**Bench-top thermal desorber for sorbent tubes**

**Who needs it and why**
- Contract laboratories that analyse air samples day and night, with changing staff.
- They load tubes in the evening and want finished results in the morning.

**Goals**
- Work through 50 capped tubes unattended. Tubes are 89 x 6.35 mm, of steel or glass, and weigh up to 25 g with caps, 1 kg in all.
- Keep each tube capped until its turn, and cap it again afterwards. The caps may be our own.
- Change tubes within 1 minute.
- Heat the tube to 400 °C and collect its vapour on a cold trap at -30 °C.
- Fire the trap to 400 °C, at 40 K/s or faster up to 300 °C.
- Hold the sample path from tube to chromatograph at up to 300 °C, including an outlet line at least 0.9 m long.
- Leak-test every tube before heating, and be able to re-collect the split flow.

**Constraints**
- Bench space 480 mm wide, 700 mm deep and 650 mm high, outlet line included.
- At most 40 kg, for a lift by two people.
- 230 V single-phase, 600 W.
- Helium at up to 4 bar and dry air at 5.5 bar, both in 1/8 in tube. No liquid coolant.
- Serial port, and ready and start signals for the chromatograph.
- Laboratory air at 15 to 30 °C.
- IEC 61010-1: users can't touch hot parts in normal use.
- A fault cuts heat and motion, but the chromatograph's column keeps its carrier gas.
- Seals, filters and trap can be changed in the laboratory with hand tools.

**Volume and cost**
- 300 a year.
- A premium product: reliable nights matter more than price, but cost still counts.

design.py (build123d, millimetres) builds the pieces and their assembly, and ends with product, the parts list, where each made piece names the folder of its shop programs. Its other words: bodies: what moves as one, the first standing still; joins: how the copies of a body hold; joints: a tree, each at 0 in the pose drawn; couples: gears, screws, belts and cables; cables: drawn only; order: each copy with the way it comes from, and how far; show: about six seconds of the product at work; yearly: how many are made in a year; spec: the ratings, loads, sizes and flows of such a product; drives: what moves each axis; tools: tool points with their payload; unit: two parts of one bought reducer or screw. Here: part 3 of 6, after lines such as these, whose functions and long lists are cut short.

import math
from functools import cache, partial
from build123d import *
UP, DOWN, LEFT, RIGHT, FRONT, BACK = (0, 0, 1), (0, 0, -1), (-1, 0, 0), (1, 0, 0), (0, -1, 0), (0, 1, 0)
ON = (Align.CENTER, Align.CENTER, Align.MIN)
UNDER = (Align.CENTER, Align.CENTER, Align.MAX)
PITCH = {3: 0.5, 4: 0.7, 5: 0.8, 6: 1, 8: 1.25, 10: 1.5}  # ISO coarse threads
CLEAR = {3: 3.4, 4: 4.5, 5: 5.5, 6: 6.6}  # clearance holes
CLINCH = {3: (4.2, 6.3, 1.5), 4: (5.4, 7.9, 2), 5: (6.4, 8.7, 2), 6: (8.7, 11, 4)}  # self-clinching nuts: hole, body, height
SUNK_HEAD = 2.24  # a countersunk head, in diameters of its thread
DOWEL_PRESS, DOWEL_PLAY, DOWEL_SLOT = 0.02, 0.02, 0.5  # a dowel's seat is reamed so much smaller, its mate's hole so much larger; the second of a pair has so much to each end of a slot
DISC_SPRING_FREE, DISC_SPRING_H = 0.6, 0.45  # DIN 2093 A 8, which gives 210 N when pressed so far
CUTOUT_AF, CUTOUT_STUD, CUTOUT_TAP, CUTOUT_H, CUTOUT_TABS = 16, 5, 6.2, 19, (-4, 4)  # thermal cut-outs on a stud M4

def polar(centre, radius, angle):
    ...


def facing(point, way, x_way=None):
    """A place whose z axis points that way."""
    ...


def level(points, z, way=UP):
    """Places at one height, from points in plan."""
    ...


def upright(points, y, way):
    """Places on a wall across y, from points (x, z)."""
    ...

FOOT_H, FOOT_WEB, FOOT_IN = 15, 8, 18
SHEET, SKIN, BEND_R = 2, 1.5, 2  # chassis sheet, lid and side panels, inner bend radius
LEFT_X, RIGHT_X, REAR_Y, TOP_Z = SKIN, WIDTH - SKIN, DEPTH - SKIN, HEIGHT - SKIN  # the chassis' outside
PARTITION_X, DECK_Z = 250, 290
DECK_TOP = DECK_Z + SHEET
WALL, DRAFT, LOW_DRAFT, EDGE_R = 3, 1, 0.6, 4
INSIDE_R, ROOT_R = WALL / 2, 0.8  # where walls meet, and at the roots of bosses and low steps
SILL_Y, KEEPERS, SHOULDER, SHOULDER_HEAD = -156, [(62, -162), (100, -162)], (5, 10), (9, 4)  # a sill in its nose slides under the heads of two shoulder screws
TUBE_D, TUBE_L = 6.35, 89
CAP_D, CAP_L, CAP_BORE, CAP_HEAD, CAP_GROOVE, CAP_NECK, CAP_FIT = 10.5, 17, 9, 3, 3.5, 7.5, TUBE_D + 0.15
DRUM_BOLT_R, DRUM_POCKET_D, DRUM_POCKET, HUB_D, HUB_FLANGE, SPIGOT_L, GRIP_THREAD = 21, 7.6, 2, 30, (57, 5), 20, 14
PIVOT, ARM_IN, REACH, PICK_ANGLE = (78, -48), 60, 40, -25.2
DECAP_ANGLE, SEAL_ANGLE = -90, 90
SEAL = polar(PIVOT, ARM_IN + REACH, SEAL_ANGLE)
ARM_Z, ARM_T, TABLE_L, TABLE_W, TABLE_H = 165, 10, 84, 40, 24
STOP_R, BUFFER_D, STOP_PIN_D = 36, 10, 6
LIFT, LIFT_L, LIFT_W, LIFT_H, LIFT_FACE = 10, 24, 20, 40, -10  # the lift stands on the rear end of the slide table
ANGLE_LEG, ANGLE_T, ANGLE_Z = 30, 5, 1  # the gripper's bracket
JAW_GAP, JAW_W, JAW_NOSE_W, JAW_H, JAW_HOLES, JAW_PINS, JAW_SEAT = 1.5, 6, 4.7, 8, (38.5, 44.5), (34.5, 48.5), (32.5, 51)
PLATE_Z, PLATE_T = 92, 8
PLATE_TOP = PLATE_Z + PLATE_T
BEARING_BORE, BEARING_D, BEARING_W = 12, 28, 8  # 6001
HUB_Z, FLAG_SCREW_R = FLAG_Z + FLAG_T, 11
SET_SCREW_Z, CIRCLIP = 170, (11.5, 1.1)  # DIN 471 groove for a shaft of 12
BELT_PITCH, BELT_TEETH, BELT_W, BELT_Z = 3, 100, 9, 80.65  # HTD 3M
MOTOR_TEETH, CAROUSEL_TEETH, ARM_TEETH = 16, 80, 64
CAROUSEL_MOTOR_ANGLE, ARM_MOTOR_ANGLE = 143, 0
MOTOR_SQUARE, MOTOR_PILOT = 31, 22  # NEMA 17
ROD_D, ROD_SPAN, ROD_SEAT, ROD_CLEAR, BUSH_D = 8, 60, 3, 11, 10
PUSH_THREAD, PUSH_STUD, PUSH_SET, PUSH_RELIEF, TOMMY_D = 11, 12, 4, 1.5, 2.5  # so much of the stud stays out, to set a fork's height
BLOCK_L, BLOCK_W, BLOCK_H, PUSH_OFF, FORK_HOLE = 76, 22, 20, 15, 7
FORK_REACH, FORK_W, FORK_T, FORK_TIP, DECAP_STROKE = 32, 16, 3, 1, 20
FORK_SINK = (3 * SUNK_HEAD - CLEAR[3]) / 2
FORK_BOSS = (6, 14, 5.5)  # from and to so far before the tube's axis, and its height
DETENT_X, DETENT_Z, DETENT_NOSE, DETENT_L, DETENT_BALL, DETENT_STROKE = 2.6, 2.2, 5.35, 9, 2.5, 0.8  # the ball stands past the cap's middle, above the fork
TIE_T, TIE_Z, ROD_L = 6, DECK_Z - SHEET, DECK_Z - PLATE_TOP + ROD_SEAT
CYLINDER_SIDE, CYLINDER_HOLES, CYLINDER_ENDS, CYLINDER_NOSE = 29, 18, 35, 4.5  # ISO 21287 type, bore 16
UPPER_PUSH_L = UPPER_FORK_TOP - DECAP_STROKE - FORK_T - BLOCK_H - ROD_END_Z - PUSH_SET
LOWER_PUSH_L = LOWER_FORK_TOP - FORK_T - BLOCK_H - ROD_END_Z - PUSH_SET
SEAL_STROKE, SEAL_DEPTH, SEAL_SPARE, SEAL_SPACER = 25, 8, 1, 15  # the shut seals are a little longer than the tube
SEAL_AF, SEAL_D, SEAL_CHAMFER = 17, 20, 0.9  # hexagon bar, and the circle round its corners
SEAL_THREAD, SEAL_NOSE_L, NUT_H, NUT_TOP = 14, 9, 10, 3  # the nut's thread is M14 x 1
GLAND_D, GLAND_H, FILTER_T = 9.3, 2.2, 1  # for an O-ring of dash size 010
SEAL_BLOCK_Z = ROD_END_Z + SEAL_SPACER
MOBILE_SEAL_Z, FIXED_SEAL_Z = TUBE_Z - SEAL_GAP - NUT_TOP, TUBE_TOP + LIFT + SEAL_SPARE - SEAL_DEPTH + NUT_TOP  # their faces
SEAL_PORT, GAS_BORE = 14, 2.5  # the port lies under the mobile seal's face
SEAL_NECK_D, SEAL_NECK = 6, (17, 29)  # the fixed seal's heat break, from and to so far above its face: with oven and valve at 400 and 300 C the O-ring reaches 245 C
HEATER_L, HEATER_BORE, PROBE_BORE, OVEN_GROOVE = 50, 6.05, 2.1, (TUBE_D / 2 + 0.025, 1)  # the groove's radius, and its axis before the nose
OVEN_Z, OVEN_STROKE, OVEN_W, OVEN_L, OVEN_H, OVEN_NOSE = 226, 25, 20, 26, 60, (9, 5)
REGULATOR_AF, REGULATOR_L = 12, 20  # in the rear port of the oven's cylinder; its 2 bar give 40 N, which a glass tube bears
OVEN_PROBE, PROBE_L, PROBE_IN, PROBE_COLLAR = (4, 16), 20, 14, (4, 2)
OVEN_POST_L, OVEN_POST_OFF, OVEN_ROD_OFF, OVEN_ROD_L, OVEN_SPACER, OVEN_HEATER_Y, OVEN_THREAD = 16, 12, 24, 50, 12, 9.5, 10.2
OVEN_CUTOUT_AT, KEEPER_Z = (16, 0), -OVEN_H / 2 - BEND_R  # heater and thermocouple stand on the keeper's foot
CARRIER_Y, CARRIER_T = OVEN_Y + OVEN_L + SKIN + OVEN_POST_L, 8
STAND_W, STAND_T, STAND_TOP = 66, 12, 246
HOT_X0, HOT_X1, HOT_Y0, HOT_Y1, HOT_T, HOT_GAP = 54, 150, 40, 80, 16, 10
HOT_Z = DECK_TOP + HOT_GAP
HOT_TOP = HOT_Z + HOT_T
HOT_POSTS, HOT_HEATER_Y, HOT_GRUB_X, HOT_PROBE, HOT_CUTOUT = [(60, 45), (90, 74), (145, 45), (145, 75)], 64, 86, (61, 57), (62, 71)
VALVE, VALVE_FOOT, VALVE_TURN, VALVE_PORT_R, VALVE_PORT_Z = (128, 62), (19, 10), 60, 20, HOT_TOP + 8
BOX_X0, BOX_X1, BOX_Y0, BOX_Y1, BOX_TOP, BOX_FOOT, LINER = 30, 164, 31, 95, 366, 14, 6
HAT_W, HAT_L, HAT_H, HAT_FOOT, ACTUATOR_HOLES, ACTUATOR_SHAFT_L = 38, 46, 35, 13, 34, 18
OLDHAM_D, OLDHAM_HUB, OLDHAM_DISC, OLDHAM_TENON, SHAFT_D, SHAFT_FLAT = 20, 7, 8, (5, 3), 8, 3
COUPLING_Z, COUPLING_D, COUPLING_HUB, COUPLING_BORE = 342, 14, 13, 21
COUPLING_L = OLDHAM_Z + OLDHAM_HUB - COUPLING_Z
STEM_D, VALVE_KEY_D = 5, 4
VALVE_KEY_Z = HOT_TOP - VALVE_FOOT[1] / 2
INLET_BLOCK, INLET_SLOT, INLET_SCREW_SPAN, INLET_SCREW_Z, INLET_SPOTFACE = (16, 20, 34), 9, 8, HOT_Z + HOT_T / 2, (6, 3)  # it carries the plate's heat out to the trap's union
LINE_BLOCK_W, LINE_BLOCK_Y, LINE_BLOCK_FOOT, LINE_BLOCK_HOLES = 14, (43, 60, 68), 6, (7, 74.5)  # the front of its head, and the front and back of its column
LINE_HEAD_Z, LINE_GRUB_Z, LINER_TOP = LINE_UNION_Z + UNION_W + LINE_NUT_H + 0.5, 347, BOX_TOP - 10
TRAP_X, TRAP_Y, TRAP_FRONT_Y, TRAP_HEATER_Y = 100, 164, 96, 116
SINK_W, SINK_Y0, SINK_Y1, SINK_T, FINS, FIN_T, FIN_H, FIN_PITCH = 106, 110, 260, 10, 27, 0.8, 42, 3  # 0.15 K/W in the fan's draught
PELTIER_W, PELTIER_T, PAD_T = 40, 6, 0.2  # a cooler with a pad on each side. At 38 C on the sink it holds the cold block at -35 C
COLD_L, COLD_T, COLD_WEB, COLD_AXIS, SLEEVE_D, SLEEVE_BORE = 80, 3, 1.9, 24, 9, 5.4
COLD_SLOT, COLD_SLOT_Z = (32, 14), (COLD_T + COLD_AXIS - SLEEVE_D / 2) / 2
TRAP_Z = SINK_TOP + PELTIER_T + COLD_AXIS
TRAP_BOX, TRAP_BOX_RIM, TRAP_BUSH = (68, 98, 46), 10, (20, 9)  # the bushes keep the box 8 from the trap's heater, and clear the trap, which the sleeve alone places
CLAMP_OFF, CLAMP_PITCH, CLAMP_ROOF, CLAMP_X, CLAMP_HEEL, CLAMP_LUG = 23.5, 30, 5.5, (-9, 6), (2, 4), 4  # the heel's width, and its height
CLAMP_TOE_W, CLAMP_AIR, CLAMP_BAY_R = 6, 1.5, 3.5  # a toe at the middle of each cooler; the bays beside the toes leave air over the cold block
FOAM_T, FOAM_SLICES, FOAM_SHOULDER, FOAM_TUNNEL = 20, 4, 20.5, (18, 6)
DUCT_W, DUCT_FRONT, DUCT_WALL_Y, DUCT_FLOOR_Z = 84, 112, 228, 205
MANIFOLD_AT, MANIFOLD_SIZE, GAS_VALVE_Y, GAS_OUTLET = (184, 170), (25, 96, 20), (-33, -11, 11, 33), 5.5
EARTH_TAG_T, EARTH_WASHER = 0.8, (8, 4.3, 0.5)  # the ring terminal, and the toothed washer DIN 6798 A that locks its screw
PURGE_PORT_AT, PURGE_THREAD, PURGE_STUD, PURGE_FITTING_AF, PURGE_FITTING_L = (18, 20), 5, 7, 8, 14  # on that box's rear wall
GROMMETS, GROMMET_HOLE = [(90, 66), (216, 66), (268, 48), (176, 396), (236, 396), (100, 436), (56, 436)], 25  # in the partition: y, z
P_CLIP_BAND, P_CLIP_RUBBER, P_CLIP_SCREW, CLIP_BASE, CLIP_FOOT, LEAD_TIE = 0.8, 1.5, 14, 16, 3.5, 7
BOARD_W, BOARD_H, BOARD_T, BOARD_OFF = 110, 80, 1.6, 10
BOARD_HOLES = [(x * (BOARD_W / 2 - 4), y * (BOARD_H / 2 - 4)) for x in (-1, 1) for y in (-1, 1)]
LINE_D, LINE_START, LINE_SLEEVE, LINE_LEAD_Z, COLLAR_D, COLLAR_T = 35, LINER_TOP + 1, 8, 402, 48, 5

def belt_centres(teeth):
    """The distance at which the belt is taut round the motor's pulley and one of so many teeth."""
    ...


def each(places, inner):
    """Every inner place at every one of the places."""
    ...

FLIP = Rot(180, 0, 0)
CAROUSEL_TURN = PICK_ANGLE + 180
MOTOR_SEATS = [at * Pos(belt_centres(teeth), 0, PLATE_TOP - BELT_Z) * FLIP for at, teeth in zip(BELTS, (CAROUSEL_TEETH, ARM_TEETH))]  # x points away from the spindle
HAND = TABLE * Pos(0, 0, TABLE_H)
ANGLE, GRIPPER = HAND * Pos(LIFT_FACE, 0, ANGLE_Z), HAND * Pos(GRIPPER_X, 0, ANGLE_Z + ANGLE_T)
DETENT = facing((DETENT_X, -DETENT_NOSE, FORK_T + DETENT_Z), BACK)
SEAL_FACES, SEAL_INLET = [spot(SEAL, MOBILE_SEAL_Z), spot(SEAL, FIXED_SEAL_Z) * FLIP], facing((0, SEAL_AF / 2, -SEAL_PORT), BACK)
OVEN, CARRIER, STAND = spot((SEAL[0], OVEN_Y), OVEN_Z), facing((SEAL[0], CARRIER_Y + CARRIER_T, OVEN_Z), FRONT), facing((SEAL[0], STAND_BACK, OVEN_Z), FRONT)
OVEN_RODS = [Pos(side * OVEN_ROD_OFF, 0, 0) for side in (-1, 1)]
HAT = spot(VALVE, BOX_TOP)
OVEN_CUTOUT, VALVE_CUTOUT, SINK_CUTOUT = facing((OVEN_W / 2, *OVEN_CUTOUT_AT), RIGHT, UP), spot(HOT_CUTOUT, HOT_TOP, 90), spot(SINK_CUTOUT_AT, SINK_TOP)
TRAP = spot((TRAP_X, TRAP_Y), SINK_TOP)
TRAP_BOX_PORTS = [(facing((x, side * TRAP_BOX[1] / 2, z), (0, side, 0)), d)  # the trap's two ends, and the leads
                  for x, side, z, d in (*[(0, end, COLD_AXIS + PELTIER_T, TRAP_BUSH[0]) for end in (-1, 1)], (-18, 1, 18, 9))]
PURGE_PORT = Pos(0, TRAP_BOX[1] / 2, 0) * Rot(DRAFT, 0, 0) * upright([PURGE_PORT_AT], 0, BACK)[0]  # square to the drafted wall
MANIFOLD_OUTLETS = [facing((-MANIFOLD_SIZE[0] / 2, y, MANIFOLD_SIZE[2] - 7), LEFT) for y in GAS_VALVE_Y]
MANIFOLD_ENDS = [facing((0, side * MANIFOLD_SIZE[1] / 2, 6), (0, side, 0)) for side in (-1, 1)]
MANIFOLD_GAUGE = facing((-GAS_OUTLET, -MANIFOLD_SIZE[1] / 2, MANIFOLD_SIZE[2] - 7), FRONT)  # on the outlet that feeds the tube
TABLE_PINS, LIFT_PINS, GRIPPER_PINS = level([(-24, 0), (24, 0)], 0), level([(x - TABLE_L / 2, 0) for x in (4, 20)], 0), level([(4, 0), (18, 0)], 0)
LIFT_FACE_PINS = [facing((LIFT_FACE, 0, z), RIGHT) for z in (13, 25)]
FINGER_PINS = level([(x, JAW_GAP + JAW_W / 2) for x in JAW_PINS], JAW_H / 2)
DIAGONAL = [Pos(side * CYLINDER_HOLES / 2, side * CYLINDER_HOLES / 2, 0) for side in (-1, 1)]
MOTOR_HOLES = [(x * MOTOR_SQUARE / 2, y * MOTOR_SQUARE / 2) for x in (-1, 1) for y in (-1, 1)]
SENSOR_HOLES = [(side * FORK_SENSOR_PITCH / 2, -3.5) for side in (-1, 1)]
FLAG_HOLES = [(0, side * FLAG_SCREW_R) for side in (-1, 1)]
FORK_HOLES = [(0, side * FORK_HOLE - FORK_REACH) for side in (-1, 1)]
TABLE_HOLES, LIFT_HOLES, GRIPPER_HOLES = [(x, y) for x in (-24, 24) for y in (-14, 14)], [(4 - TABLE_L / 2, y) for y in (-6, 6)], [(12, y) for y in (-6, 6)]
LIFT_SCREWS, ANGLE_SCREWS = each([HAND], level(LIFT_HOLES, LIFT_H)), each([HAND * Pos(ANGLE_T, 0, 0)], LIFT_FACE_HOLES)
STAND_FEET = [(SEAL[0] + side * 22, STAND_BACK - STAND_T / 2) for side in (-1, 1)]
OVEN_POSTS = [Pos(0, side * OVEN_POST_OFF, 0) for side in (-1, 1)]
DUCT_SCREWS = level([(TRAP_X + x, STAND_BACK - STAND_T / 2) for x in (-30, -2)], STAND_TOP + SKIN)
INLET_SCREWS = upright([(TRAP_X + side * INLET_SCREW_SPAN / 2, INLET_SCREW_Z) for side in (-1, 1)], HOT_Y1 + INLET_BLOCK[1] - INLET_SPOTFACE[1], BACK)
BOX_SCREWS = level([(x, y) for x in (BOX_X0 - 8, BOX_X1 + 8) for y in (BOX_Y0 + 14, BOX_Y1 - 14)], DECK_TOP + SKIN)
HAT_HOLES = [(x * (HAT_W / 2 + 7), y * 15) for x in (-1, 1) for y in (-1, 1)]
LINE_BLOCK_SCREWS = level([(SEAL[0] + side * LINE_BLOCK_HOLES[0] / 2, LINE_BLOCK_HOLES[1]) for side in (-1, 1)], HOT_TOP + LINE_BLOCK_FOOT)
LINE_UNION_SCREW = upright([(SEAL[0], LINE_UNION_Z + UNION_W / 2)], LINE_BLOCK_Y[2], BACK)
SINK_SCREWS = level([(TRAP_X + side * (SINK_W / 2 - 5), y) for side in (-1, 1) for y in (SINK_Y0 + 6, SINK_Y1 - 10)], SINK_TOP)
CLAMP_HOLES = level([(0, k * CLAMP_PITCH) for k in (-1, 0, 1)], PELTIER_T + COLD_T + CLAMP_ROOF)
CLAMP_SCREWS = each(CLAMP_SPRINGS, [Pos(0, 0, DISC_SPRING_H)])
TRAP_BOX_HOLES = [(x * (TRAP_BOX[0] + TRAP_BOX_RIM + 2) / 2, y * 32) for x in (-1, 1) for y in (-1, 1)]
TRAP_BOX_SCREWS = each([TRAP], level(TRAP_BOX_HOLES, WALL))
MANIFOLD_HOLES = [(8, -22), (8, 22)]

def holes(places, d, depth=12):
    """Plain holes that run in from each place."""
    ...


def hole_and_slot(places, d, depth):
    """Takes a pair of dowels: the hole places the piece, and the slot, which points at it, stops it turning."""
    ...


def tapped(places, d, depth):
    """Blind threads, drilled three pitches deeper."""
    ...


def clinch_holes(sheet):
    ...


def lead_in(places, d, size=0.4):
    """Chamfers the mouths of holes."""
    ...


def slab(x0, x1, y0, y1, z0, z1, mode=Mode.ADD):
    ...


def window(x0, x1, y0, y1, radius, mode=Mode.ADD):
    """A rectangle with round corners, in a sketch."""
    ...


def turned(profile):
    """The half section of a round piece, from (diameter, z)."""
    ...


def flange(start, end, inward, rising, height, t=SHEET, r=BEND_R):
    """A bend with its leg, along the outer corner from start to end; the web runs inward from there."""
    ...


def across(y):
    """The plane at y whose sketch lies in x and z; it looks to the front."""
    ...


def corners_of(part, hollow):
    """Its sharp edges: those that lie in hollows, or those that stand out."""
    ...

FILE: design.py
def make_arm():
    """The swinging arm: a hub on the spindle and a bed for the slide table, whose seat is z = 0."""
    hub = ARM_Z + ARM_T - HUB_Z
    with BuildPart() as arm:
        with BuildSketch():
            RectangleRounded(TABLE_L, TABLE_W, 6)
        extrude(amount=-ARM_T)
        Cylinder(HUB_D / 2 - 1, hub, align=UNDER)
        holes([Pos(0, 0, -hub) * FLIP], BEARING_BORE, hub)
        lead_in([Pos(0, 0, -hub) * FLIP], BEARING_BORE)
        holes(level(TABLE_HOLES, 0), CLEAR[4])
        holes([Pos(-STOP_R, 0, 0)], STOP_PIN_D - DOWEL_PRESS)
        holes(TABLE_PINS, 3 - DOWEL_PRESS)
        tapped(each([Rot(0, 0, 90)], level(FLAG_HOLES, -hub, DOWN)), 3, 6.5)
        holes([facing((0, TABLE_W / 2, SET_SCREW_Z - ARM_Z - ARM_T), BACK)], 5, TABLE_W / 2)
    return arm.part


def make_gripper_bracket():
    """A length of aluminium angle between lift and gripper; its origin lies on its outer corner."""
    home = ANGLE.inverse()
    with BuildPart() as bracket:
        slab(0, ANGLE_LEG, -LIFT_W / 2, LIFT_W / 2, 0, ANGLE_T)
        slab(0, ANGLE_T, -LIFT_W / 2, LIFT_W / 2, 0, ANGLE_LEG)
        holes(each([home], ANGLE_SCREWS), CLEAR[3])
        holes(each([home * GRIPPER], level(GRIPPER_HOLES, 0)), 3)
        holes(each([home * GRIPPER], GRIPPER_PINS) + each([home * HAND * Pos(ANGLE_T, 0, 0)], LIFT_FACE_PINS), 3 - DOWEL_PRESS, ANGLE_T + 1)
    return bracket.part


def make_jaw():
    """x runs out from the arm's pivot; the V centres the tube, and the slim nose opens between its neighbours."""
    apex, end = TUBE_D / 2 * math.sqrt(2), ARM_IN + 4.5
    with BuildPart() as jaw:
        with BuildSketch(Plane.XY.offset(-JAW_H / 2)) as outline:
            Polygon((JAW_SEAT[0], JAW_GAP), (ARM_IN - apex + JAW_GAP, JAW_GAP), (ARM_IN, apex), (ARM_IN + apex - JAW_GAP, JAW_GAP), (end, JAW_GAP), (end, JAW_GAP + JAW_NOSE_W - 1),
                    (end - 1, JAW_GAP + JAW_NOSE_W), (JAW_SEAT[1], JAW_GAP + JAW_W), (JAW_SEAT[0], JAW_GAP + JAW_W), align=None)
            fillet(outline.vertices().sort_by_distance((ARM_IN, apex, 0))[0], 1.6)
        extrude(amount=JAW_H, dir=UP)
        holes(level([(x, JAW_GAP + JAW_W / 2) for x in JAW_HOLES], JAW_H / 2), CLEAR[3])
        holes(FINGER_PINS[1:], 2 + DOWEL_PLAY)
        with BuildSketch(Plane(FINGER_PINS[0])):  # the rear dowel's slot is open to the jaw's end
            SlotCenterToCenter(2 * DOWEL_SLOT, 2 + DOWEL_PLAY)
            Rectangle(JAW_W, 2 + DOWEL_PLAY, align=(Align.MAX, Align.CENTER))
        extrude(amount=-JAW_H, mode=Mode.SUBTRACT)
    return jaw.part


def make_slide_block():
    """Rides on two rods; carries a decapper fork or the mobile seal."""
    seats = level([(side * ROD_SPAN / 2, 0) for side in (-1, 1)], BLOCK_H)
    with BuildPart() as block:
        with BuildSketch():
            RectangleRounded(BLOCK_L, BLOCK_W, 5)
        extrude(amount=BLOCK_H)
        holes(seats, BUSH_D, BLOCK_H)
        lead_in(seats, BUSH_D)
        holes(level([(-PUSH_OFF, 0), (0, 0)], BLOCK_H), CLEAR[4], BLOCK_H)
        holes(level([(PUSH_OFF, 0)], BLOCK_H), ROD_D + 1, BLOCK_H)  # the other fork's push rod passes here
        tapped(level([(0, side * FORK_HOLE) for side in (-1, 1)], BLOCK_H), 3, 7)
    return block.part


def make_fork():
    """Its origin lies on the tube's axis. The arm swings a cap's groove onto the tapered prongs from +x, past the ball of a detent in the boss."""
    half, (near, far, high), taper = CAP_NECK / 2 + 0.1, FORK_BOSS, (FORK_T - FORK_TIP) / 2
    with BuildPart() as fork:
        with BuildSketch():
            window(-FORK_W / 2, FORK_W / 2, -FORK_REACH - BLOCK_W / 2, FORK_W / 2, 2)
            Circle(half, mode=Mode.SUBTRACT)
            Polygon((0, -half), (4, -half), (FORK_W / 2, -half - 0.6), (FORK_W / 2, half + 1.2), (3, half + 0.1), (0, half), align=None, mode=Mode.SUBTRACT)
        extrude(amount=FORK_T)
        with BuildSketch(across(-near)):
            Polygon((0, 0), (FORK_W / 2, 0), (FORK_W / 2, taper), align=None)
            Polygon((0, FORK_T), (FORK_W / 2, FORK_T - taper), (FORK_W / 2, FORK_T), align=None)
        extrude(amount=FORK_W, dir=BACK, mode=Mode.SUBTRACT)
        slab(-FORK_W / 2, FORK_W / 2, -far, -near, FORK_T, FORK_T + high)
        holes([DETENT], 4, far)
        holes(level(FORK_HOLES, FORK_T), CLEAR[3])
        lead_in(level(FORK_HOLES, FORK_T), CLEAR[3], FORK_SINK)  # flush heads leave the way to the detent free
    return fork.part


def make_tie_bar():
    with BuildPart() as bar:
        with BuildSketch():
            SlotOverall(BLOCK_L, FORK_W)
        extrude(amount=TIE_T)
        seats = level([(side * ROD_SPAN / 2, 0) for side in (-1, 1)], 0, DOWN)
        holes(seats, CLEAR[4])
        holes(seats, ROD_D + 0.05, SHEET)
        lead_in(seats, ROD_D + 0.05)
    return bar.part


def push_rod(length):
    """Screws into a cylinder's rod with the stud under z = 0; the cross hole takes a tommy bar, and a thin nut locks the setting."""
    with BuildPart() as rod:
        revolve(turned([(0, -PUSH_STUD), (3, -PUSH_STUD), (4, 0.5 - PUSH_STUD), (4, -PUSH_RELIEF), (3, -PUSH_RELIEF), (3, 0), (ROD_D, 0), (ROD_D, length - 0.5), (ROD_D - 1, length), (0, length)]))
        tapped([Pos(0, 0, length)], 4, PUSH_THREAD)
        holes([facing((ROD_D / 2, 0, 7), RIGHT)], TOMMY_D, ROD_D)
    return rod.part


def make_lower_push_rod():
    return push_rod(LOWER_PUSH_L)


def make_upper_push_rod():
    return push_rod(UPPER_PUSH_L)


# Seals and oven; a seal's face lies on z = 0, and the tube comes in from above
def hexagon_bar(profile):
    """A piece turned from the seals' hexagon bar; a flat looks along y."""
    revolve(turned(profile))
    with BuildSketch() as bar:
        RegularPolygon(SEAL_AF / 2, 6, major_radius=False)
    extrude(bar.sketch, amount=100, both=True, mode=Mode.INTERSECT)


def seal_nose():
    neck, floor = SEAL_THREAD - 1.6, NUT_TOP - SEAL_DEPTH - FILTER_T
    return [(0, floor), (TUBE_D + 0.15, floor), (TUBE_D + 0.15, -GLAND_H), (GLAND_D, -GLAND_H), (GLAND_D, 0), (neck, 0), (neck, -2.2), (SEAL_THREAD, -3), (SEAL_THREAD, 2 - SEAL_NOSE_L),
            (neck, 2 - SEAL_NOSE_L), (neck, -SEAL_NOSE_L), (SEAL_AF - 0.4, -SEAL_NOSE_L), (SEAL_D, -SEAL_NOSE_L - SEAL_CHAMFER)]


def make_mobile_seal():
    length = MOBILE_SEAL_Z - SEAL_BLOCK_Z - BLOCK_H
    port = [SEAL_INLET]
    with BuildPart() as seal:
        hexagon_bar([*seal_nose(), (SEAL_D, SEAL_CHAMFER - length), (SEAL_AF - 0.4, -length), (0, -length)])
        holes([Location()], GAS_BORE, SEAL_PORT + 1)
        tapped([Pos(0, 0, -length) * FLIP], 4, 8)
        holes(port, 5, 5.5)
        holes(port, 5 - PITCH[5], SEAL_AF / 2)
    return seal.part


def make_fixed_seal():
    shoulder, length = HOT_Z - FIXED_SEAL_Z, HOT_TOP - FIXED_SEAL_Z
    with BuildPart() as seal:
        hexagon_bar([*seal_nose(), (SEAL_D, -SEAL_NECK[0]), (SEAL_NECK_D, -SEAL_NECK[0]), (SEAL_NECK_D, -SEAL_NECK[1]), (SEAL_D, -SEAL_NECK[1]),
                     (SEAL_D, SEAL_CHAMFER - shoulder), (SEAL_AF - 0.4, -shoulder), (7.8, -shoulder), (7.8, -shoulder - 3), (10, -shoulder - 3), (10, 1 - length), (8, -length), (0, -length)])
        holes([Location()], GAS_BORE, length)
        tapped([Pos(0, 0, -length) * FLIP], 5, 6)
    return seal.part


def make_seal_nut():
    """Keeps the O-ring in its gland; its cone leads the tube in."""
    foot, core = NUT_TOP - NUT_H, SEAL_THREAD - 1
    with BuildPart() as nut:
        hexagon_bar([(SEAL_THREAD, foot), (SEAL_AF - 0.4, foot), (SEAL_D, foot + SEAL_CHAMFER), (SEAL_D, NUT_TOP - SEAL_CHAMFER), (SEAL_AF - 0.4, NUT_TOP), (TUBE_D + 4.25, NUT_TOP),
                     (TUBE_D + 0.25, NUT_TOP - 2), (TUBE_D + 0.25, 0), (core, 0), (core, -2), (SEAL_THREAD, -2)])
    return nut.part


def make_oven_block():
    """Its nose, at y = 0, goes between the open jaws and lies round the back of the tube."""
    nose_w, nose_l = OVEN_NOSE
    with BuildPart() as block:
        slab(-OVEN_W / 2, OVEN_W / 2, nose_l, OVEN_L, -OVEN_H / 2, OVEN_H / 2)
        slab(-nose_w / 2, nose_w / 2, 0, nose_l, -OVEN_H / 2, OVEN_H / 2)
        with Locations((0, -OVEN_GROOVE[1], 0)):
            Cylinder(OVEN_GROOVE[0], OVEN_H, mode=Mode.SUBTRACT)
        holes(level([(0, OVEN_HEATER_Y)], -OVEN_H / 2, DOWN), HEATER_BORE, HEATER_L - 1)
        holes(level([OVEN_PROBE], -OVEN_H / 2, DOWN), PROBE_BORE, PROBE_IN)
        tapped([OVEN_CUTOUT], 4, CUTOUT_TAP)
        tapped(upright([(0, side * OVEN_POST_OFF) for side in (-1, 1)], OVEN_L, BACK), 4, OVEN_THREAD)
    return block.part


def make_oven_keeper():
    """Lies between the oven block and its posts. Heater and thermocouple stand on its foot, so that neither can leave its bore; only their leads pass."""
    back, low = OVEN_L + SKIN, KEEPER_Z - SKIN
    with BuildPart() as keeper:
        slab(-OVEN_W / 2, OVEN_W / 2, OVEN_L, back, low + BEND_R + SKIN, OVEN_POST_OFF + 8)
        add(flange((-OVEN_W / 2, back, low), (OVEN_W / 2, back, low), UP, FRONT, back - OVEN_NOSE[1], SKIN))
        holes(upright([(0, side * OVEN_POST_OFF) for side in (-1, 1)], back, BACK), CLEAR[4], SKIN)
        holes(level([(0, OVEN_HEATER_Y)], KEEPER_Z), 4, SKIN)
        holes(level([OVEN_PROBE], KEEPER_Z), 2.5, SKIN)
    return keeper.part


def make_oven_carrier():
    with BuildPart() as carrier:
        with BuildSketch():
            RectangleRounded(2 * OVEN_ROD_OFF + 14, 2 * OVEN_POST_OFF + 12, 5)
        extrude(amount=CARRIER_T)
        holes(each([Pos(0, 0, CARRIER_T)], [Location(), *OVEN_RODS, *OVEN_POSTS]), CLEAR[4])
    return carrier.part


def make_oven_stand():
    """Its origin lies on the cylinder's nose; z looks toward the oven."""
    face = Pos(0, 0, STAND_T)
    with BuildPart() as stand:
        with BuildSketch() as outline:
            with Locations((0, PLATE_TOP - OVEN_Z)):
                Rectangle(STAND_W, STAND_TOP - PLATE_TOP, align=(Align.CENTER, Align.MIN))
            fillet(outline.vertices().group_by(Axis.Y)[-1], 8)
        extrude(amount=STAND_T)
        holes([face], ROD_CLEAR)
        holes(each([face], OVEN_RODS), BUSH_D)
        lead_in(each([face], OVEN_RODS), BUSH_D)
        holes(each([face], DIAGONAL), CLEAR[4])
        tapped(upright([(x - SEAL[0], STAND_T / 2) for x, _ in STAND_FEET], PLATE_TOP - OVEN_Z, FRONT), 5, 11)
        tapped(each([STAND.inverse()], each(DUCT_SCREWS, [Pos(0, 0, -SKIN)])), 3, 6)
    return stand.part


# Heated valve
def make_valve_plate():
    """The heated plate that carries fixed seal, valve, cut-out, inlet block and line block; its plan is the cabinet's."""
    seat = level([VALVE], HOT_T)
    with BuildPart() as plate:
        with BuildSketch():
            window(HOT_X0, HOT_X1, HOT_Y0, HOT_Y1, 2)
        extrude(amount=HOT_T)
        holes(level([SEAL], HOT_T), 10, HOT_T)
        holes(seat, VALVE_FOOT[0] + 0.1, VALVE_FOOT[1])
        lead_in(seat, VALVE_FOOT[0] + 0.1)
        holes(upright([(VALVE[0], VALVE_KEY_Z - HOT_Z)], HOT_Y1, BACK), VALVE_KEY_D - DOWEL_PRESS, HOT_Y1 - HOT_Y0)  # a pin through the valve's foot takes its torque
        tapped(upright([(at.position.X, INLET_SCREW_Z - HOT_Z) for at in INLET_SCREWS], HOT_Y1, BACK), 3, 9)
        tapped(each(LINE_BLOCK_SCREWS, [Pos(0, 0, -LINE_BLOCK_FOOT - HOT_Z)]), 3, 7)
        tapped(level([HOT_CUTOUT], HOT_T), 4, CUTOUT_TAP)
        holes(level(HOT_POSTS, HOT_T), CLEAR[4], HOT_T)
        holes([facing((HOT_X0, HOT_HEATER_Y, HOT_T / 2), LEFT)], HEATER_BORE, HEATER_L + 2)
        holes([facing((HOT_X0, HOT_PROBE[1], HOT_T / 2), LEFT)], PROBE_BORE, PROBE_IN)
        tapped(level([HOT_PROBE], HOT_T), 3, HOT_T / 2)  # set screws for thermocouple and heater
        holes(level([(HOT_GRUB_X, HOT_HEATER_Y)], 0, DOWN), 3, HOT_T / 2)
    return plate.part


def make_inlet_block():
    """Stands out through the liner. The trap's union lies loose in its slot: hot, and free to follow the quartz."""
    width, length, height = INLET_BLOCK
    with BuildPart() as block:
        slab(TRAP_X - width / 2, TRAP_X + width / 2, HOT_Y1, HOT_Y1 + length, HOT_Z + 2, HOT_Z + 2 + height)
        slab(TRAP_X - INLET_SLOT / 2, TRAP_X + INLET_SLOT / 2, HOT_Y1, HOT_Y1 + length, TRAP_Z - INLET_SLOT / 2, BOX_TOP, Mode.SUBTRACT)
        holes(INLET_SCREWS, CLEAR[3], length)
        holes(each(INLET_SCREWS, [Pos(0, 0, INLET_SPOTFACE[1])]), *INLET_SPOTFACE)
    return block.part


def hat(x0, x1, y0, y1, z0, z1, foot):
    """A top with two walls and their feet, in 1.5 mm sheet."""
    edge = BEND_R + SKIN
    slab(x0 + edge, x1 - edge, y0, y1, z1 - SKIN, z1)
    for x, way in ((x0, 1), (x1, -1)):
        add(flange((x, y0, z1), (x, y1, z1), (way, 0, 0), DOWN, z1 - z0 - edge, SKIN))
        add(flange((x + way * SKIN, y0, z0), (x + way * SKIN, y1, z0), UP, (-way, 0, 0), foot + SKIN, SKIN))


def make_valve_box():
    with BuildPart() as box:
        hat(BOX_X0, BOX_X1, BOX_Y0, BOX_Y1, DECK_TOP, BOX_TOP, BOX_FOOT)
        with BuildSketch(Plane.XY.offset(BOX_TOP)):  # the line's jacket passes down to the liner
            with Locations(SEAL):
                Circle(LINE_D / 2 + 0.5)
                Rectangle(LINE_D + 1, LINE_D, align=(Align.CENTER, Align.MAX))
        extrude(amount=-SKIN, mode=Mode.SUBTRACT)
        holes(BOX_SCREWS, CLEAR[4])
        clinch_holes("Valve box")
        holes([HAT], SHAFT_D + 4)
    return box.part


def make_actuator_bracket():
    with BuildPart() as bracket:
        hat(-HAT_W / 2, HAT_W / 2, -HAT_L / 2, HAT_L / 2, 0, HAT_H, HAT_FOOT)
        holes(level(HAT_HOLES, SKIN), CLEAR[3])
        holes([Pos(0, 0, HAT_H)], 16.2)
        holes(level([(0, side * ACTUATOR_HOLES / 2) for side in (-1, 1)], HAT_H), CLEAR[4])
        holes([facing((HAT_W / 2, y, HAT_H / 2), RIGHT) for y in (-14, 0, 14)], 8, HAT_W)  # vents keep the heat from the actuator
    return bracket.part


def make_coupling():
    """From the valve's stem up to the Oldham coupling; its hollow waist holds the heat back."""
    shaft = SHAFT_D - 0.04
    with BuildPart() as coupling:
        revolve(turned([(0, COUPLING_BORE), (STEM_D, COUPLING_BORE), (STEM_D, 0.4), (STEM_D + 0.8, 0), (COUPLING_D, 0), (COUPLING_D, COUPLING_HUB), (shaft, COUPLING_HUB),
                        (shaft, COUPLING_L - 0.5), (shaft - 1, COUPLING_L), (0, COUPLING_L)]))
        holes([facing((COUPLING_D / 2, 0, 5), RIGHT)], 4, COUPLING_D / 2)
        slab(SHAFT_FLAT, SHAFT_D, -SHAFT_D, SHAFT_D, COUPLING_L - OLDHAM_HUB - 1, COUPLING_L, Mode.SUBTRACT)
    return coupling.part


def make_line_block():
    """Carries the plate's heat up to the line's union, which is screwed to its column, and to the line's sleeve, which its head clamps."""
    (front, column, back), foot = LINE_BLOCK_Y, HOT_TOP + LINE_BLOCK_FOOT
    with BuildPart() as block:
        with BuildSketch(Plane.YZ.offset(SEAL[0])) as side:
            Polygon((column, HOT_TOP), (HOT_Y1, HOT_TOP), (HOT_Y1, foot), (back, foot), (back, LINER_TOP), (front, LINER_TOP), (front, LINE_HEAD_Z), (column, LINE_HEAD_Z), align=None)
            fillet([side.vertices().sort_by_distance((*corner, 0))[0] for corner in ((back, foot), (column, LINE_HEAD_Z))], 3.2)
        extrude(amount=LINE_BLOCK_W / 2, both=True)
        holes(level([SEAL], LINER_TOP), LINE_SLEEVE + 0.2, LINER_TOP - LINE_HEAD_Z + 1)
        lead_in(level([SEAL], LINER_TOP), LINE_SLEEVE + 0.2)
        holes(LINE_BLOCK_SCREWS + LINE_UNION_SCREW, CLEAR[3], back - column)
        holes(upright([(SEAL[0], LINE_GRUB_Z)], front, FRONT), 3, SEAL[1] - front)
    return block.part


# Cold trap; the origin is the trap's middle, on the sink's top
def make_heat_sink():
    """Its fins are skived, and its top is faced for the coolers."""
    home = TRAP.inverse()
    with BuildPart() as sink:
        with BuildSketch(across(SINK_Y1 - TRAP_Y)):
            Rectangle(SINK_W, SINK_T, align=(Align.CENTER, Align.MAX))
            with Locations((0, -SINK_T)), GridLocations(FIN_PITCH, 0, FINS, 1):
                Rectangle(FIN_T, FIN_H, align=(Align.CENTER, Align.MAX))
        extrude(amount=SINK_Y1 - SINK_Y0, dir=FRONT)
        holes(each([home], SINK_SCREWS), CLEAR[4])
        for d, screws in ((4, [*CLAMP_SCREWS, SINK_CUTOUT]), (3, TRAP_BOX_SCREWS)):
            tapped([Pos(at.position.X, at.position.Y, 0) for at in each([home], screws)], d, CUTOUT_TAP)
    return sink.part


def make_air_duct():
    """Its lip shuts the sink's fins from below and its box lies before the fan, which so draws all its air through them; its plan is the cabinet's."""
    edge, left, right, rear, top = BEND_R + SKIN, TRAP_X - DUCT_W / 2, TRAP_X + DUCT_W / 2, REAR_Y - SHEET - 26, STAND_TOP + SKIN
    with BuildPart() as duct:
        slab(left + edge, right - edge, DUCT_WALL_Y, DUCT_WALL_Y + SKIN, DUCT_FLOOR_Z + edge, top - edge)
        add(flange((left + edge + 0.5, DUCT_WALL_Y + SKIN, top), (right - edge - 0.5, DUCT_WALL_Y + SKIN, top), DOWN, FRONT, DUCT_WALL_Y + SKIN - DUCT_FRONT, SKIN))
        add(flange((left + edge + 0.5, DUCT_WALL_Y, DUCT_FLOOR_Z), (right - edge - 0.5, DUCT_WALL_Y, DUCT_FLOOR_Z), UP, BACK, rear - DUCT_WALL_Y, SKIN))
        for x, inward in ((left, RIGHT), (right, LEFT)):
            add(flange((x, DUCT_WALL_Y, DUCT_FLOOR_Z + edge + 0.5), (x, DUCT_WALL_Y, top - edge - 0.5), inward, BACK, rear - DUCT_WALL_Y, SKIN))
            slab(*sorted((x, x + inward[0] * SKIN)), DUCT_WALL_Y + 2 * edge, rear, top - 2 * edge, DECK_Z - 1)
        holes(DUCT_SCREWS, CLEAR[3], SKIN)
    return duct.part


def cold_section(stock=0):
    """stock: what the extrusion has more under its foot and in its bore."""
    with BuildSketch(across(COLD_L / 2)) as section:
        with Locations((0, COLD_T)):
            Rectangle(PELTIER_W, COLD_T + stock, align=(Align.CENTER, Align.MAX))
        Rectangle(COLD_WEB, COLD_AXIS, align=(Align.CENTER, Align.MIN))
        with Locations((0, COLD_AXIS)):
            Circle(SLEEVE_D / 2)
            Circle((SLEEVE_BORE - stock) / 2, mode=Mode.SUBTRACT)
    return section.sketch


def make_cold_block():
    """T section: its thin web keeps the coolers from the trap's heat while it is fired. Its foot is faced and its sleeve reamed."""
    with BuildPart() as block:
        extrude(cold_section(), amount=COLD_L, dir=FRONT)
        with BuildSketch(Plane.YZ):
            with Locations(*[(side * COLD_L / 2, COLD_SLOT_Z) for side in (-1, 1)]):
                SlotOverall(*COLD_SLOT)
        extrude(amount=COLD_WEB, both=True, mode=Mode.SUBTRACT)
    return block.part

def make_cold_clamp():
    """A toe clamp: its heel stands on the sink, its two toes on the cold block, and disc springs set the force whatever the stack's height. Its lugs locate block and coolers, above their leads.
    The screws pass through bays, whose air keeps the sink's heat from the block."""
    inner, outer = (PELTIER_W - CLAMP_TOE_W) / 2, (PELTIER_W + CLAMP_TOE_W) / 2
    seat, wall, end, (toe, back), (heel_w, heel_h) = PELTIER_T + COLD_T, PELTIER_W / 2 + 0.1 - CLAMP_OFF, COLD_L / 2 + 0.1, CLAMP_X, CLAMP_HEEL
    with BuildPart() as clamp:
        slab(toe, back, -end - 4, end + 4, 0, seat + CLAMP_ROOF)
        slab(toe, back - heel_w, -COLD_L, COLD_L, 0, heel_h, Mode.SUBTRACT)
        slab(toe, wall, -COLD_L, COLD_L, 0, seat - CLAMP_LUG, Mode.SUBTRACT)
        slab(toe, wall, -end, end, 0, seat, Mode.SUBTRACT)
        with BuildSketch():
            for y0, y1 in ((-end, -outer), (-inner, inner), (outer, end)):
                window(toe - CLAMP_BAY_R, back - heel_w, y0, y1, CLAMP_BAY_R)
        extrude(amount=seat + CLAMP_AIR, mode=Mode.SUBTRACT)
        holes(CLAMP_HOLES, CLEAR[4], seat + CLAMP_ROOF)
    return clamp.part


def make_trap_insulation():
    """One of the slices of silicone foam that fill the trap box round the cold block; its tunnel takes cut-out and leads."""
    foot, axis, (tunnel_w, tunnel_h) = PELTIER_T + COLD_T, PELTIER_T + COLD_AXIS, FOAM_TUNNEL
    with BuildPart() as foam:
        with BuildSketch(across(0)):
            window(WALL + 1 - TRAP_BOX[0] / 2, TRAP_BOX[0] / 2 - WALL - 1, FOAM_SHOULDER, TRAP_BOX[2] - WALL, INSIDE_R)
            with Locations((0, foot)):
                Rectangle(2 * (CLAMP_OFF + CLAMP_X[0]), FOAM_SHOULDER, align=(Align.CENTER, Align.MIN))
                Rectangle(tunnel_w, tunnel_h, align=(Align.CENTER, Align.MIN), mode=Mode.SUBTRACT)
                Rectangle(COLD_WEB + 0.1, axis - foot, align=(Align.CENTER, Align.MIN), mode=Mode.SUBTRACT)
            with Locations((0, axis)):
                Circle(SLEEVE_D / 2 - 0.2, mode=Mode.SUBTRACT)
        extrude(amount=FOAM_T, dir=FRONT)
    return foam.part


@cache
def trap_box_body():
    width, length, height = TRAP_BOX
    with BuildPart() as box:
        with BuildSketch():
            RectangleRounded(width, length, 6)
        extrude(amount=height, taper=DRAFT)
        fillet(box.faces().sort_by(Axis.Z)[-1].edges(), EDGE_R)
        with BuildSketch():
            RectangleRounded(width + 2 * TRAP_BOX_RIM, 80, 4)
        extrude(amount=WALL)
        fillet(corners_of(box.part, True).filter_by(Axis.Y), INSIDE_R)
    return box.part


def make_trap_box(drilled=True):
    """Dry air keeps the frost out of it."""
    width, length, height = TRAP_BOX
    with BuildPart() as box:
        add(trap_box_body())
        with BuildSketch():
            RectangleRounded(width - 2 * WALL, length - 2 * WALL, WALL)
        extrude(amount=height - WALL, taper=DRAFT, mode=Mode.SUBTRACT)
        fillet(corners_of(box.part, True).group_by(Axis.Z)[-1], INSIDE_R)
        holes(level(TRAP_BOX_HOLES, WALL), CLEAR[3])
        for at, d in [*TRAP_BOX_PORTS, (PURGE_PORT, CLEAR[PURGE_THREAD])] if drilled else []:
            holes([at], d, 5)
    return box.part


def make_gas_manifold():
    """One gallery feeds four screw-in valves; each valve's outlet leaves at the side, and the first also to the pressure transducer."""
    width, length, height = MANIFOLD_SIZE
    seats = level([(0, y) for y in GAS_VALVE_Y], height)
    with BuildPart() as manifold:
        Box(width, length, height, align=ON)
        holes(MANIFOLD_ENDS, 5 - PITCH[5], length / 2)
        holes(seats, 5 - PITCH[5], height - 6)
        holes(MANIFOLD_ENDS + seats, 5, 6)
        holes(level([(-GAS_OUTLET, y) for y in GAS_VALVE_Y], height), 2, 7)
        tapped([*MANIFOLD_OUTLETS, MANIFOLD_GAUGE], 5, 5)
        holes([MANIFOLD_GAUGE], 2, length / 2 + GAS_VALVE_Y[0])
        holes(level(MANIFOLD_HOLES, height), CLEAR[4], height)
    return manifold.part


def make_board():
    """All boards have one outline and hole pattern."""
    with BuildPart() as board:
        with BuildSketch():
            RectangleRounded(BOARD_W, BOARD_H, 2)
            with Locations(*BOARD_HOLES):
                Circle(1.6, mode=Mode.SUBTRACT)
        extrude(amount=BOARD_T)
    return board.part


make_processor_board = make_motion_board = make_heater_board = make_valve_board = make_board


# Standard parts
def socket(af, top, depth):
    with BuildSketch(Plane.XY.offset(top)) as key:
        RegularPolygon(af / 2, 6, major_radius=False)
    extrude(key.sketch, amount=-depth, mode=Mode.SUBTRACT)


def hexagon(af, z0, z1):
    with BuildSketch(Plane.XY.offset(z0)) as flats:
        RegularPolygon(af / 2, 6, major_radius=False)
    extrude(flats.sketch, amount=z1 - z0)


def round_bar(d, z0, z1, mode=Mode.ADD):
    with Locations((0, 0, z0)):
        Cylinder(d / 2, z1 - z0, align=ON, mode=mode)


@cache
def cap_screw(d, length):  # ISO 4762
    head, key = {3: (5.5, 2.5), 4: (7, 3), 5: (8.5, 4)}[d]
    with BuildPart() as screw:
        revolve(turned([(0, -length), (d, -length), (d, 0), (head, 0), (head, 0.9 * d), (head - 0.2 * d, d), (0, d)]))
        socket(key, d, d / 2)
    return screw.part


@cache
def button_screw(d, length):  # ISO 7380
    head, high, key = {3: (5.7, 1.65, 2), 4: (7.6, 2.2, 2.5), 5: (9.5, 2.75, 3), 6: (10.5, 3.3, 4)}[d]
    with BuildPart() as screw:
        revolve(turned([(0, -length), (d, -length), (d, 0), (head, 0), (head, 0.15 * high), (0.85 * head, 0.6 * high), (0.5 * head, high), (0, high)]))
        socket(key, high, high / 2)
    return screw.part


@cache
def countersunk_screw(d, length):  # ISO 10642
    with BuildPart() as screw:
        revolve(turned([(0, -length), (d, -length), (d, (1 - SUNK_HEAD) * d / 2), (SUNK_HEAD * d, 0), (0, 0)]))
        socket(d / 2 + 0.5, 0, 0.375 * d)
    return screw.part


@cache
def tapping_screw(d, length):
    head, high = {2.9: (5.5, 2.4), 3.5: (6.6, 2.9)}[d]
    with BuildPart() as screw:
        revolve(turned([(0, -length), (0.2 * d, -length), (d, 0.8 * d - length), (d, 0), (head, 0), (head, 0.55 * high), (0.68 * head, high), (0, high)]))
        with Locations((0, 0, high), Pos(0, 0, high) * Rot(0, 0, 90)):
            Box(0.9 * d, 0.7, 1.2, align=UNDER, mode=Mode.SUBTRACT)
    return screw.part


@cache
def set_screw(d, length):  # ISO 4026
    with BuildPart() as screw:
        revolve(turned([(0, -length), (0.7 * d, -length), (d, 0.15 * d - length), (d, 0), (0, 0)]))
        socket(d / 2, 0, 0.4 * length)
    return screw.part


@cache
def nut(d, af, high):
    with BuildPart() as part:
        hexagon(af, 0, high)
        round_bar(d, 0, high, Mode.SUBTRACT)
    return part.part


@cache
def lock_nut():  # ISO 10511 M4
    with BuildPart() as part:
        hexagon(7, 0, 3.2)
        round_bar(6.6, 3.2, 5)
        round_bar(4, 0, 5, Mode.SUBTRACT)
    return part.part


@cache
def clinch_nut(d):
    shank, body, high = CLINCH[d]
    with BuildPart() as part:
        revolve(turned([(d, -0.9), (shank, -0.9), (shank, 0), (body, 0), (body, high), (d, high)]))
    return part.part


@cache
def sleeve(outer, bore, length):
    with BuildPart() as part:
        round_bar(outer, 0, length)
        if bore:
            round_bar(bore, 0, length, Mode.SUBTRACT)
    return part.part


@cache
def pin(d, length):  # ISO 2338
    with BuildPart() as part:
        round_bar(d, 0, length)
        chamfer(part.edges().filter_by(GeomType.CIRCLE), d / 10)
    return part.part


@cache
def stud(d, length):
    with BuildPart() as part:
        round_bar(d, -length, 0)
    return part.part


@cache
def insert(d, length):
    with BuildPart() as part:
        round_bar(d + 1, -length, 0)
        round_bar(d, -length, 0, Mode.SUBTRACT)
    return part.part


@cache
def standoff(d, length):
    """Hexagonal, with a stud under z = 0 and a thread in its top."""
    with BuildPart() as part:
        hexagon({3: 5.5, 4: 7}[d], 0, length)
        round_bar(d, -2 * d, 0)
        round_bar(d, length - min(2.5 * d, length - 2), length, Mode.SUBTRACT)
    return part.part


def make_shoulder_screw():
    """The shoulder's end lies on z = 0."""
    (d, length), (head, high) = SHOULDER, SHOULDER_HEAD
    with BuildPart() as screw:
        revolve(turned([(0, -8), (4, -8), (4, -2), (3, -2), (3, 0), (d, 0), (d, length), (head, length), (head, length + 0.9 * high), (head - 0.2 * high, length + high), (0, length + high)]))
        socket(2.5, length + high, 2)
    return screw.part


def make_guide_rod(length=ROD_L):
    with BuildPart() as rod:
        round_bar(ROD_D, 0, length)
        chamfer(rod.edges().filter_by(GeomType.CIRCLE), 0.5)
        holes([FLIP, Pos(0, 0, length)], 4, 12)
    return rod.part


def make_circlip():
    with BuildPart() as clip:
        with BuildSketch():
            with Locations((0.5, 0)):
                Circle(7.3)
            with Locations((-7.6, -2.2), (-7.6, 2.2)):
                Circle(1.6)
                Circle(0.8, mode=Mode.SUBTRACT)
            Circle(CIRCLIP[0] / 2, mode=Mode.SUBTRACT)
            Rectangle(12, 1.2, align=(Align.MAX, Align.CENTER), mode=Mode.SUBTRACT)
        extrude(amount=-1)
    return clip.part


@cache
def o_ring(bore, cord):
    with BuildPart() as ring:
        Torus((bore + cord) / 2, cord / 2)
    return ring.part


def make_foot():
    with BuildPart() as foot:
        revolve(turned([(4.5, 0), (20, 0), (17, -FOOT_H), (9, -FOOT_H), (9, -FOOT_WEB), (4.5, -FOOT_WEB)]))
    return foot.part


def make_buffer():
    with BuildPart() as buffer:
        round_bar(BUFFER_D, 0, 15)
        round_bar(4, -PLATE_T, 0)
    return buffer.part


def make_grommet():
    with BuildPart() as grommet:
        revolve(turned([(19, -2.5), (GROMMET_HOLE, -2.5), (GROMMET_HOLE + 3, 0), (GROMMET_HOLE, 0), (GROMMET_HOLE, SHEET), (31, SHEET), (31, SHEET + 2.5), (19, SHEET + 2.5)]))
    return grommet.part


def make_blanking_plug():
    with BuildPart() as plug_:
        revolve(turned([(0, 0), (GROMMET_HOLE - 3, 0), (GROMMET_HOLE - 3, -8), (GROMMET_HOLE - 1, -8), (GROMMET_HOLE + 0.8, -SHEET), (GROMMET_HOLE, -SHEET), (GROMMET_HOLE, 0), (30, 0), (30, 1.5), (0, 1.5)]))
    return plug_.part


def p_clip(bore, wall, leg, width, screw_at, end, hole):
    """What it holds runs along y. The clip's two legs lie on z = 0 as one"""
    outer = bore / 2 + wall
    with BuildPart() as clip:
        with BuildSketch(Plane.XZ):
            Rectangle(end, leg, align=Align.MIN)
            with Locations((0, outer)):
                Circle(outer)
                Circle(bore / 2, mode=Mode.SUBTRACT)
        extrude(amount=width / 2, both=True)
        holes([Pos(screw_at, 0, leg)], hole)
    return clip.part


@cache
def cable_clip(bore):
    """A self-adhesive base with its tie; the bundle runs along y."""
    with BuildPart() as clip:
        Box(CLIP_BASE, CLIP_BASE, CLIP_FOOT - 0.5, align=ON)
        with BuildSketch(Plane.XZ):
            with Locations((0, CLIP_FOOT + bore / 2)):
                Circle(bore / 2 + 1)
                Circle(bore / 2, mode=Mode.SUBTRACT)
        extrude(amount=1.5, both=True)
    return clip.part


def make_disc_spring():
    """Drawn free; its screw presses it to DISC_SPRING_H."""
    with BuildPart() as disc:
        revolve(turned([(8, 0), (8, 0.4), (4.2, DISC_SPRING_FREE), (4.2, DISC_SPRING_FREE - 0.4)]))
    return disc.part


def make_ball_plunger():
    with BuildPart() as body:
        round_bar(4, -DETENT_L, 0)
        chamfer(body.edges().filter_by(GeomType.CIRCLE), 0.32)
        holes([Location()], DETENT_BALL + 0.1, 5.5)
        slab(-2, 2, -0.3, 0.3, -DETENT_L, 0.7 - DETENT_L, Mode.SUBTRACT)
    return body.part


def make_detent_ball():
    with BuildPart() as ball:
        with Locations((0, 0, DETENT_STROKE - DETENT_BALL / 2)):
            Sphere(DETENT_BALL / 2)
    return ball.part


def make_ring_terminal():
    with BuildPart() as tag:
        with BuildSketch():
            Circle(4)
            Rectangle(4, 10, align=(Align.CENTER, Align.MIN))
            Circle(2.15, mode=Mode.SUBTRACT)
        extrude(amount=EARTH_TAG_T)
        slab(-2.5, 2.5, 9, 19, 0, 5)
    return tag.part


# Units as sold
def make_stepper():
    """NEMA 17 x 40: the flange lies on z = 0, the socket for its lead looks along x."""
    with BuildPart() as motor:
        for z, side, length in ((-8, 42.3, 8), (-31, 41.6, 23), (-40, 42.3, 9)):
            with BuildSketch(Plane.XY.offset(z)) as square:
                Rectangle(side, side)
                chamfer(square.vertices(), 4.5)
            extrude(amount=length)
        round_bar(MOTOR_PILOT, 0, 2)
        slab(20, 27, -8, 8, -39, -32)
        round_bar(5.1, -7, 2, Mode.SUBTRACT)
        holes(level(MOTOR_HOLES, 0), 3, 4.5)
    return motor.part


def make_stepper_shaft():
    with BuildPart() as shaft:
        round_bar(5, -6.8, 24)
        slab(2, 3, -3, 3, 7, 24, Mode.SUBTRACT)
    return shaft.part


def pulley(teeth, bore, hub_d, hub_l, screw):
    """HTD 3M for a belt of 9; the middle of its teeth lies on z = 0, the hub below. A groove and the set screw lie on x."""
    tip = teeth * BELT_PITCH / math.pi - 0.76
    with BuildPart() as wheel:
        with BuildSketch():
            Circle(tip / 2)
            with PolarLocations(tip / 2 - 0.3, teeth):
                Circle(1.02, mode=Mode.SUBTRACT)
        extrude(amount=5.15, both=True)
        round_bar(round(tip + 3.5), 5.15, 6.35)
        round_bar(round(tip + 3.5), -6.35, -5.15)
        round_bar(hub_d, -6.35 - hub_l, -6.35)
        round_bar(bore, -20, 20, Mode.SUBTRACT)
        holes([facing((hub_d / 2, 0, -6.35 - hub_l / 2), RIGHT)], screw, hub_d / 2)
    return wheel.part


def belt_point(teeth, along, out):
    """The point so far along the belt's pitch line and so far outside it. The large pulley turns about the origin, the motor's lies on x."""
    big, small, centres = teeth * BELT_PITCH / (2 * math.pi), MOTOR_TEETH * BELT_PITCH / (2 * math.pi), belt_centres(teeth)
    leave = math.degrees(math.acos((big - small) / centres))
    run, wrap = math.sqrt(centres**2 - (big - small) ** 2), big * math.radians(360 - 2 * leave)
    along %= BELT_TEETH * BELT_PITCH
    if along < wrap:
        return polar((0, 0), big + out, leave + math.degrees(along / big))
    if along < wrap + run:
        return polar(polar((0, 0), big + out, -leave), along - wrap, 90 - leave)
    if along < BELT_TEETH * BELT_PITCH - run:
        return polar((centres, 0), small + out, math.degrees((along - wrap - run) / small) - leave)
    return polar(polar((0, 0), big + out, leave), BELT_TEETH * BELT_PITCH - along, leave - 90)


def belt_mesh(teeth, groove):
    """How far along the belt its first tooth lies, if the large pulley has a groove at that angle, and the angle of a groove of the motor's pulley."""
    big, small, centres = teeth * BELT_PITCH / (2 * math.pi), MOTOR_TEETH * BELT_PITCH / (2 * math.pi), belt_centres(teeth)
    leave = math.degrees(math.acos((big - small) / centres))
    first = big * math.radians(groove - leave) % BELT_PITCH
    reached = big * math.radians(360 - 2 * leave) + math.sqrt(centres**2 - (big - small) ** 2)
    return first, math.degrees((first - reached) % BELT_PITCH / small) - leave


MESHES = [belt_mesh(CAROUSEL_TEETH, CAROUSEL_TURN - CAROUSEL_MOTOR_ANGLE), belt_mesh(ARM_TEETH, DECAP_ANGLE + 90 - ARM_MOTOR_ANGLE)]
ROTORS = [seat * Rot(0, 0, -angle) for seat, (_, angle) in zip(MOTOR_SEATS, MESHES)]


def belt(teeth, first):
    tooth = [(-1.05, -0.39), (-0.8, -1), (-0.35, -1.5), (0.35, -1.5), (0.8, -1), (1.05, -0.39)]
    with BuildPart() as loop:
        with BuildSketch():
            Polygon(*[belt_point(teeth, first + k * BELT_PITCH / 2, 0.8) for k in range(2 * BELT_TEETH)], align=None)
            Polygon(*[belt_point(teeth, first + k * BELT_PITCH + u, h + 0.03) for k in range(BELT_TEETH) for u, h in tooth], align=None, mode=Mode.SUBTRACT)
        extrude(amount=BELT_W / 2, both=True)
    return loop.part


def make_fork_sensor():
    """Slotted optical switch on a foot; the disc comes in along y."""
    with BuildPart() as fork:
        slab(-13, 13, -7, 0, 0, 3)
        slab(-3.5, 3.5, -7, 0, 0, 20)
        for z0, z1 in ((7, 11), (16, 20)):
            slab(-3.5, 3.5, 0, 9, z0, z1)
        holes(level(SENSOR_HOLES, 3), CLEAR[3])
    return fork.part


CYLINDER_GRID = [(x * CYLINDER_HOLES / 2, y * CYLINDER_HOLES / 2) for x in (-1, 1) for y in (-1, 1)]


def cylinder_ports(stroke):
    return upright([(0, -6), (0, 6 - CYLINDER_ENDS - stroke)], -CYLINDER_SIDE / 2, FRONT)


def cylinder_switch(stroke):
    return facing((0, CYLINDER_SIDE / 2 - 4, -(CYLINDER_ENDS + stroke) / 2), BACK, UP)


@cache
def cylinder_body(stroke):
    """Compact air cylinder, bore 16: its nose lies on z = 0, its ports look along -y, the groove for a switch along y."""
    length = CYLINDER_ENDS + stroke
    with BuildPart() as body:
        for z, side, high in ((-12, CYLINDER_SIDE, 12), (12 - length, CYLINDER_SIDE - 0.6, length - 24), (-length, CYLINDER_SIDE, 12)):
            with BuildSketch(Plane.XY.offset(z)):
                RectangleRounded(side, side, 3)
            extrude(amount=high)
        switch_groove(cylinder_switch(stroke), length - 24)
        holes(level(CYLINDER_GRID, 0), 4, 8)
        holes(cylinder_ports(stroke), 5, 4.5)
        holes([Location()], 8.1, length - 12)
    return body.part


@cache
def cylinder_rod(stroke):
    with BuildPart() as rod:
        round_bar(8, 12.5 - CYLINDER_ENDS - stroke, CYLINDER_NOSE)
        holes([Pos(0, 0, CYLINDER_NOSE)], 4, 10)
    return rod.part


def switch_groove(at, length, mode=Mode.SUBTRACT):
    """The T section of a sensor groove, along x, and of the switch that snaps into it."""
    with Locations(at):
        Box(length, 5, 4, align=ON, mode=mode)
        Box(length, 5.8, 2, align=ON, mode=mode)


def make_cylinder_sensor():
    with BuildPart() as switch:
        switch_groove(Location(), 20, Mode.ADD)
    return switch.part


def make_elbow():
    """Push-in elbow, M5 to hose of 4; the hose leaves along x."""
    with BuildPart() as elbow:
        round_bar(5, -4, 0)
        hexagon(8, 0, 4)
        round_bar(8, 4, 13)
        with Locations(facing((0, 0, 9), RIGHT)):
            Cylinder(4.2, 14, align=ON)
        holes([facing((14, 0, 9), RIGHT)], 4, 14)
        round_bar(2, -4, 9, Mode.SUBTRACT)
    return elbow.part


def make_regulator():
    """In-line pressure regulator: it screws into a port M5, and an elbow into it."""
    with BuildPart() as regulator:
        round_bar(5, -4, 0)
        hexagon(REGULATOR_AF, 0, REGULATOR_L)
        holes([Pos(0, 0, REGULATOR_L)], 5, 4.5)
        round_bar(2, -4, REGULATOR_L, Mode.SUBTRACT)
    return regulator.part


TABLE_PORTS, TABLE_SWITCH = upright([(-30, 7), (-16, 7)], TABLE_W / 2, BACK), facing((0, 4 - TABLE_W / 2, 7), FRONT)


def make_slide_body():
    """Air slide table, two bores of 8: the body with its guide rail."""
    with BuildPart() as body:
        slab(-TABLE_L / 2, TABLE_L / 2 - 8, -TABLE_W / 2, TABLE_W / 2, 0, 14)
        slab(-TABLE_L / 2, TABLE_L / 2 - 8, -4, 4, 14, 18)
        switch_groove(TABLE_SWITCH, 24)
        holes([facing((TABLE_L / 2 - 8, y, 8), RIGHT) for y in (-6, 6)], 4.1, 70)
        holes(level(TABLE_HOLES, 0, DOWN), 4, 8)
        holes(TABLE_PORTS, 5, 4.5)
        hole_and_slot(each(TABLE_PINS, [FLIP]), 3, 4.5)
    return body.part


def make_slide_table():
    with BuildPart() as table:
        slab(-TABLE_L / 2, TABLE_L / 2, -TABLE_W / 2, TABLE_W / 2, 14.5, TABLE_H)
        slab(-TABLE_L / 2, TABLE_L / 2 - 8, -4.05, 4.05, 14, 18.05, Mode.SUBTRACT)
        slab(TABLE_L / 2 - 8, TABLE_L / 2, -TABLE_W / 2, TABLE_W / 2, 2, 14.5)
        with Locations(*[facing((TABLE_L / 2 - 8, y, 8), LEFT) for y in (-6, 6)]):
            Cylinder(2, 69, align=ON)
        holes(level(LIFT_HOLES, TABLE_H), 3, 6)
        holes(each([Pos(0, 0, TABLE_H)], LIFT_PINS), 3 - DOWEL_PRESS, 4)
    return table.part


LIFT_RAIL_X, LIFT_ROD = LIFT_L - TABLE_L / 2, level([(14 - TABLE_L / 2, 0)], LIFT_H)
LIFT_PORTS, LIFT_SWITCH = upright([(LIFT_RAIL_X - 15, 10), (LIFT_RAIL_X - 5, 28)], LIFT_W / 2, BACK), facing((LIFT_RAIL_X - 12, 4 - LIFT_W / 2, LIFT_H / 2), FRONT, DOWN)


def make_lift_body():
    """Upright mini slide, bore 10: the body with its guide rail."""
    with BuildPart() as body:
        slab(-TABLE_L / 2, LIFT_RAIL_X, -LIFT_W / 2, LIFT_W / 2, 0, LIFT_H)
        slab(LIFT_RAIL_X, LIFT_RAIL_X + 4, -3, 3, 0, LIFT_H)
        switch_groove(LIFT_SWITCH, 24)
        holes(LIFT_ROD, 4.1, LIFT_H - 4)
        holes(level(LIFT_HOLES, LIFT_H), CLEAR[3], LIFT_H)
        holes(LIFT_PORTS, 5, 4.5)
        hole_and_slot(each(LIFT_PINS, [FLIP]), 3, 4.5)
    return body.part
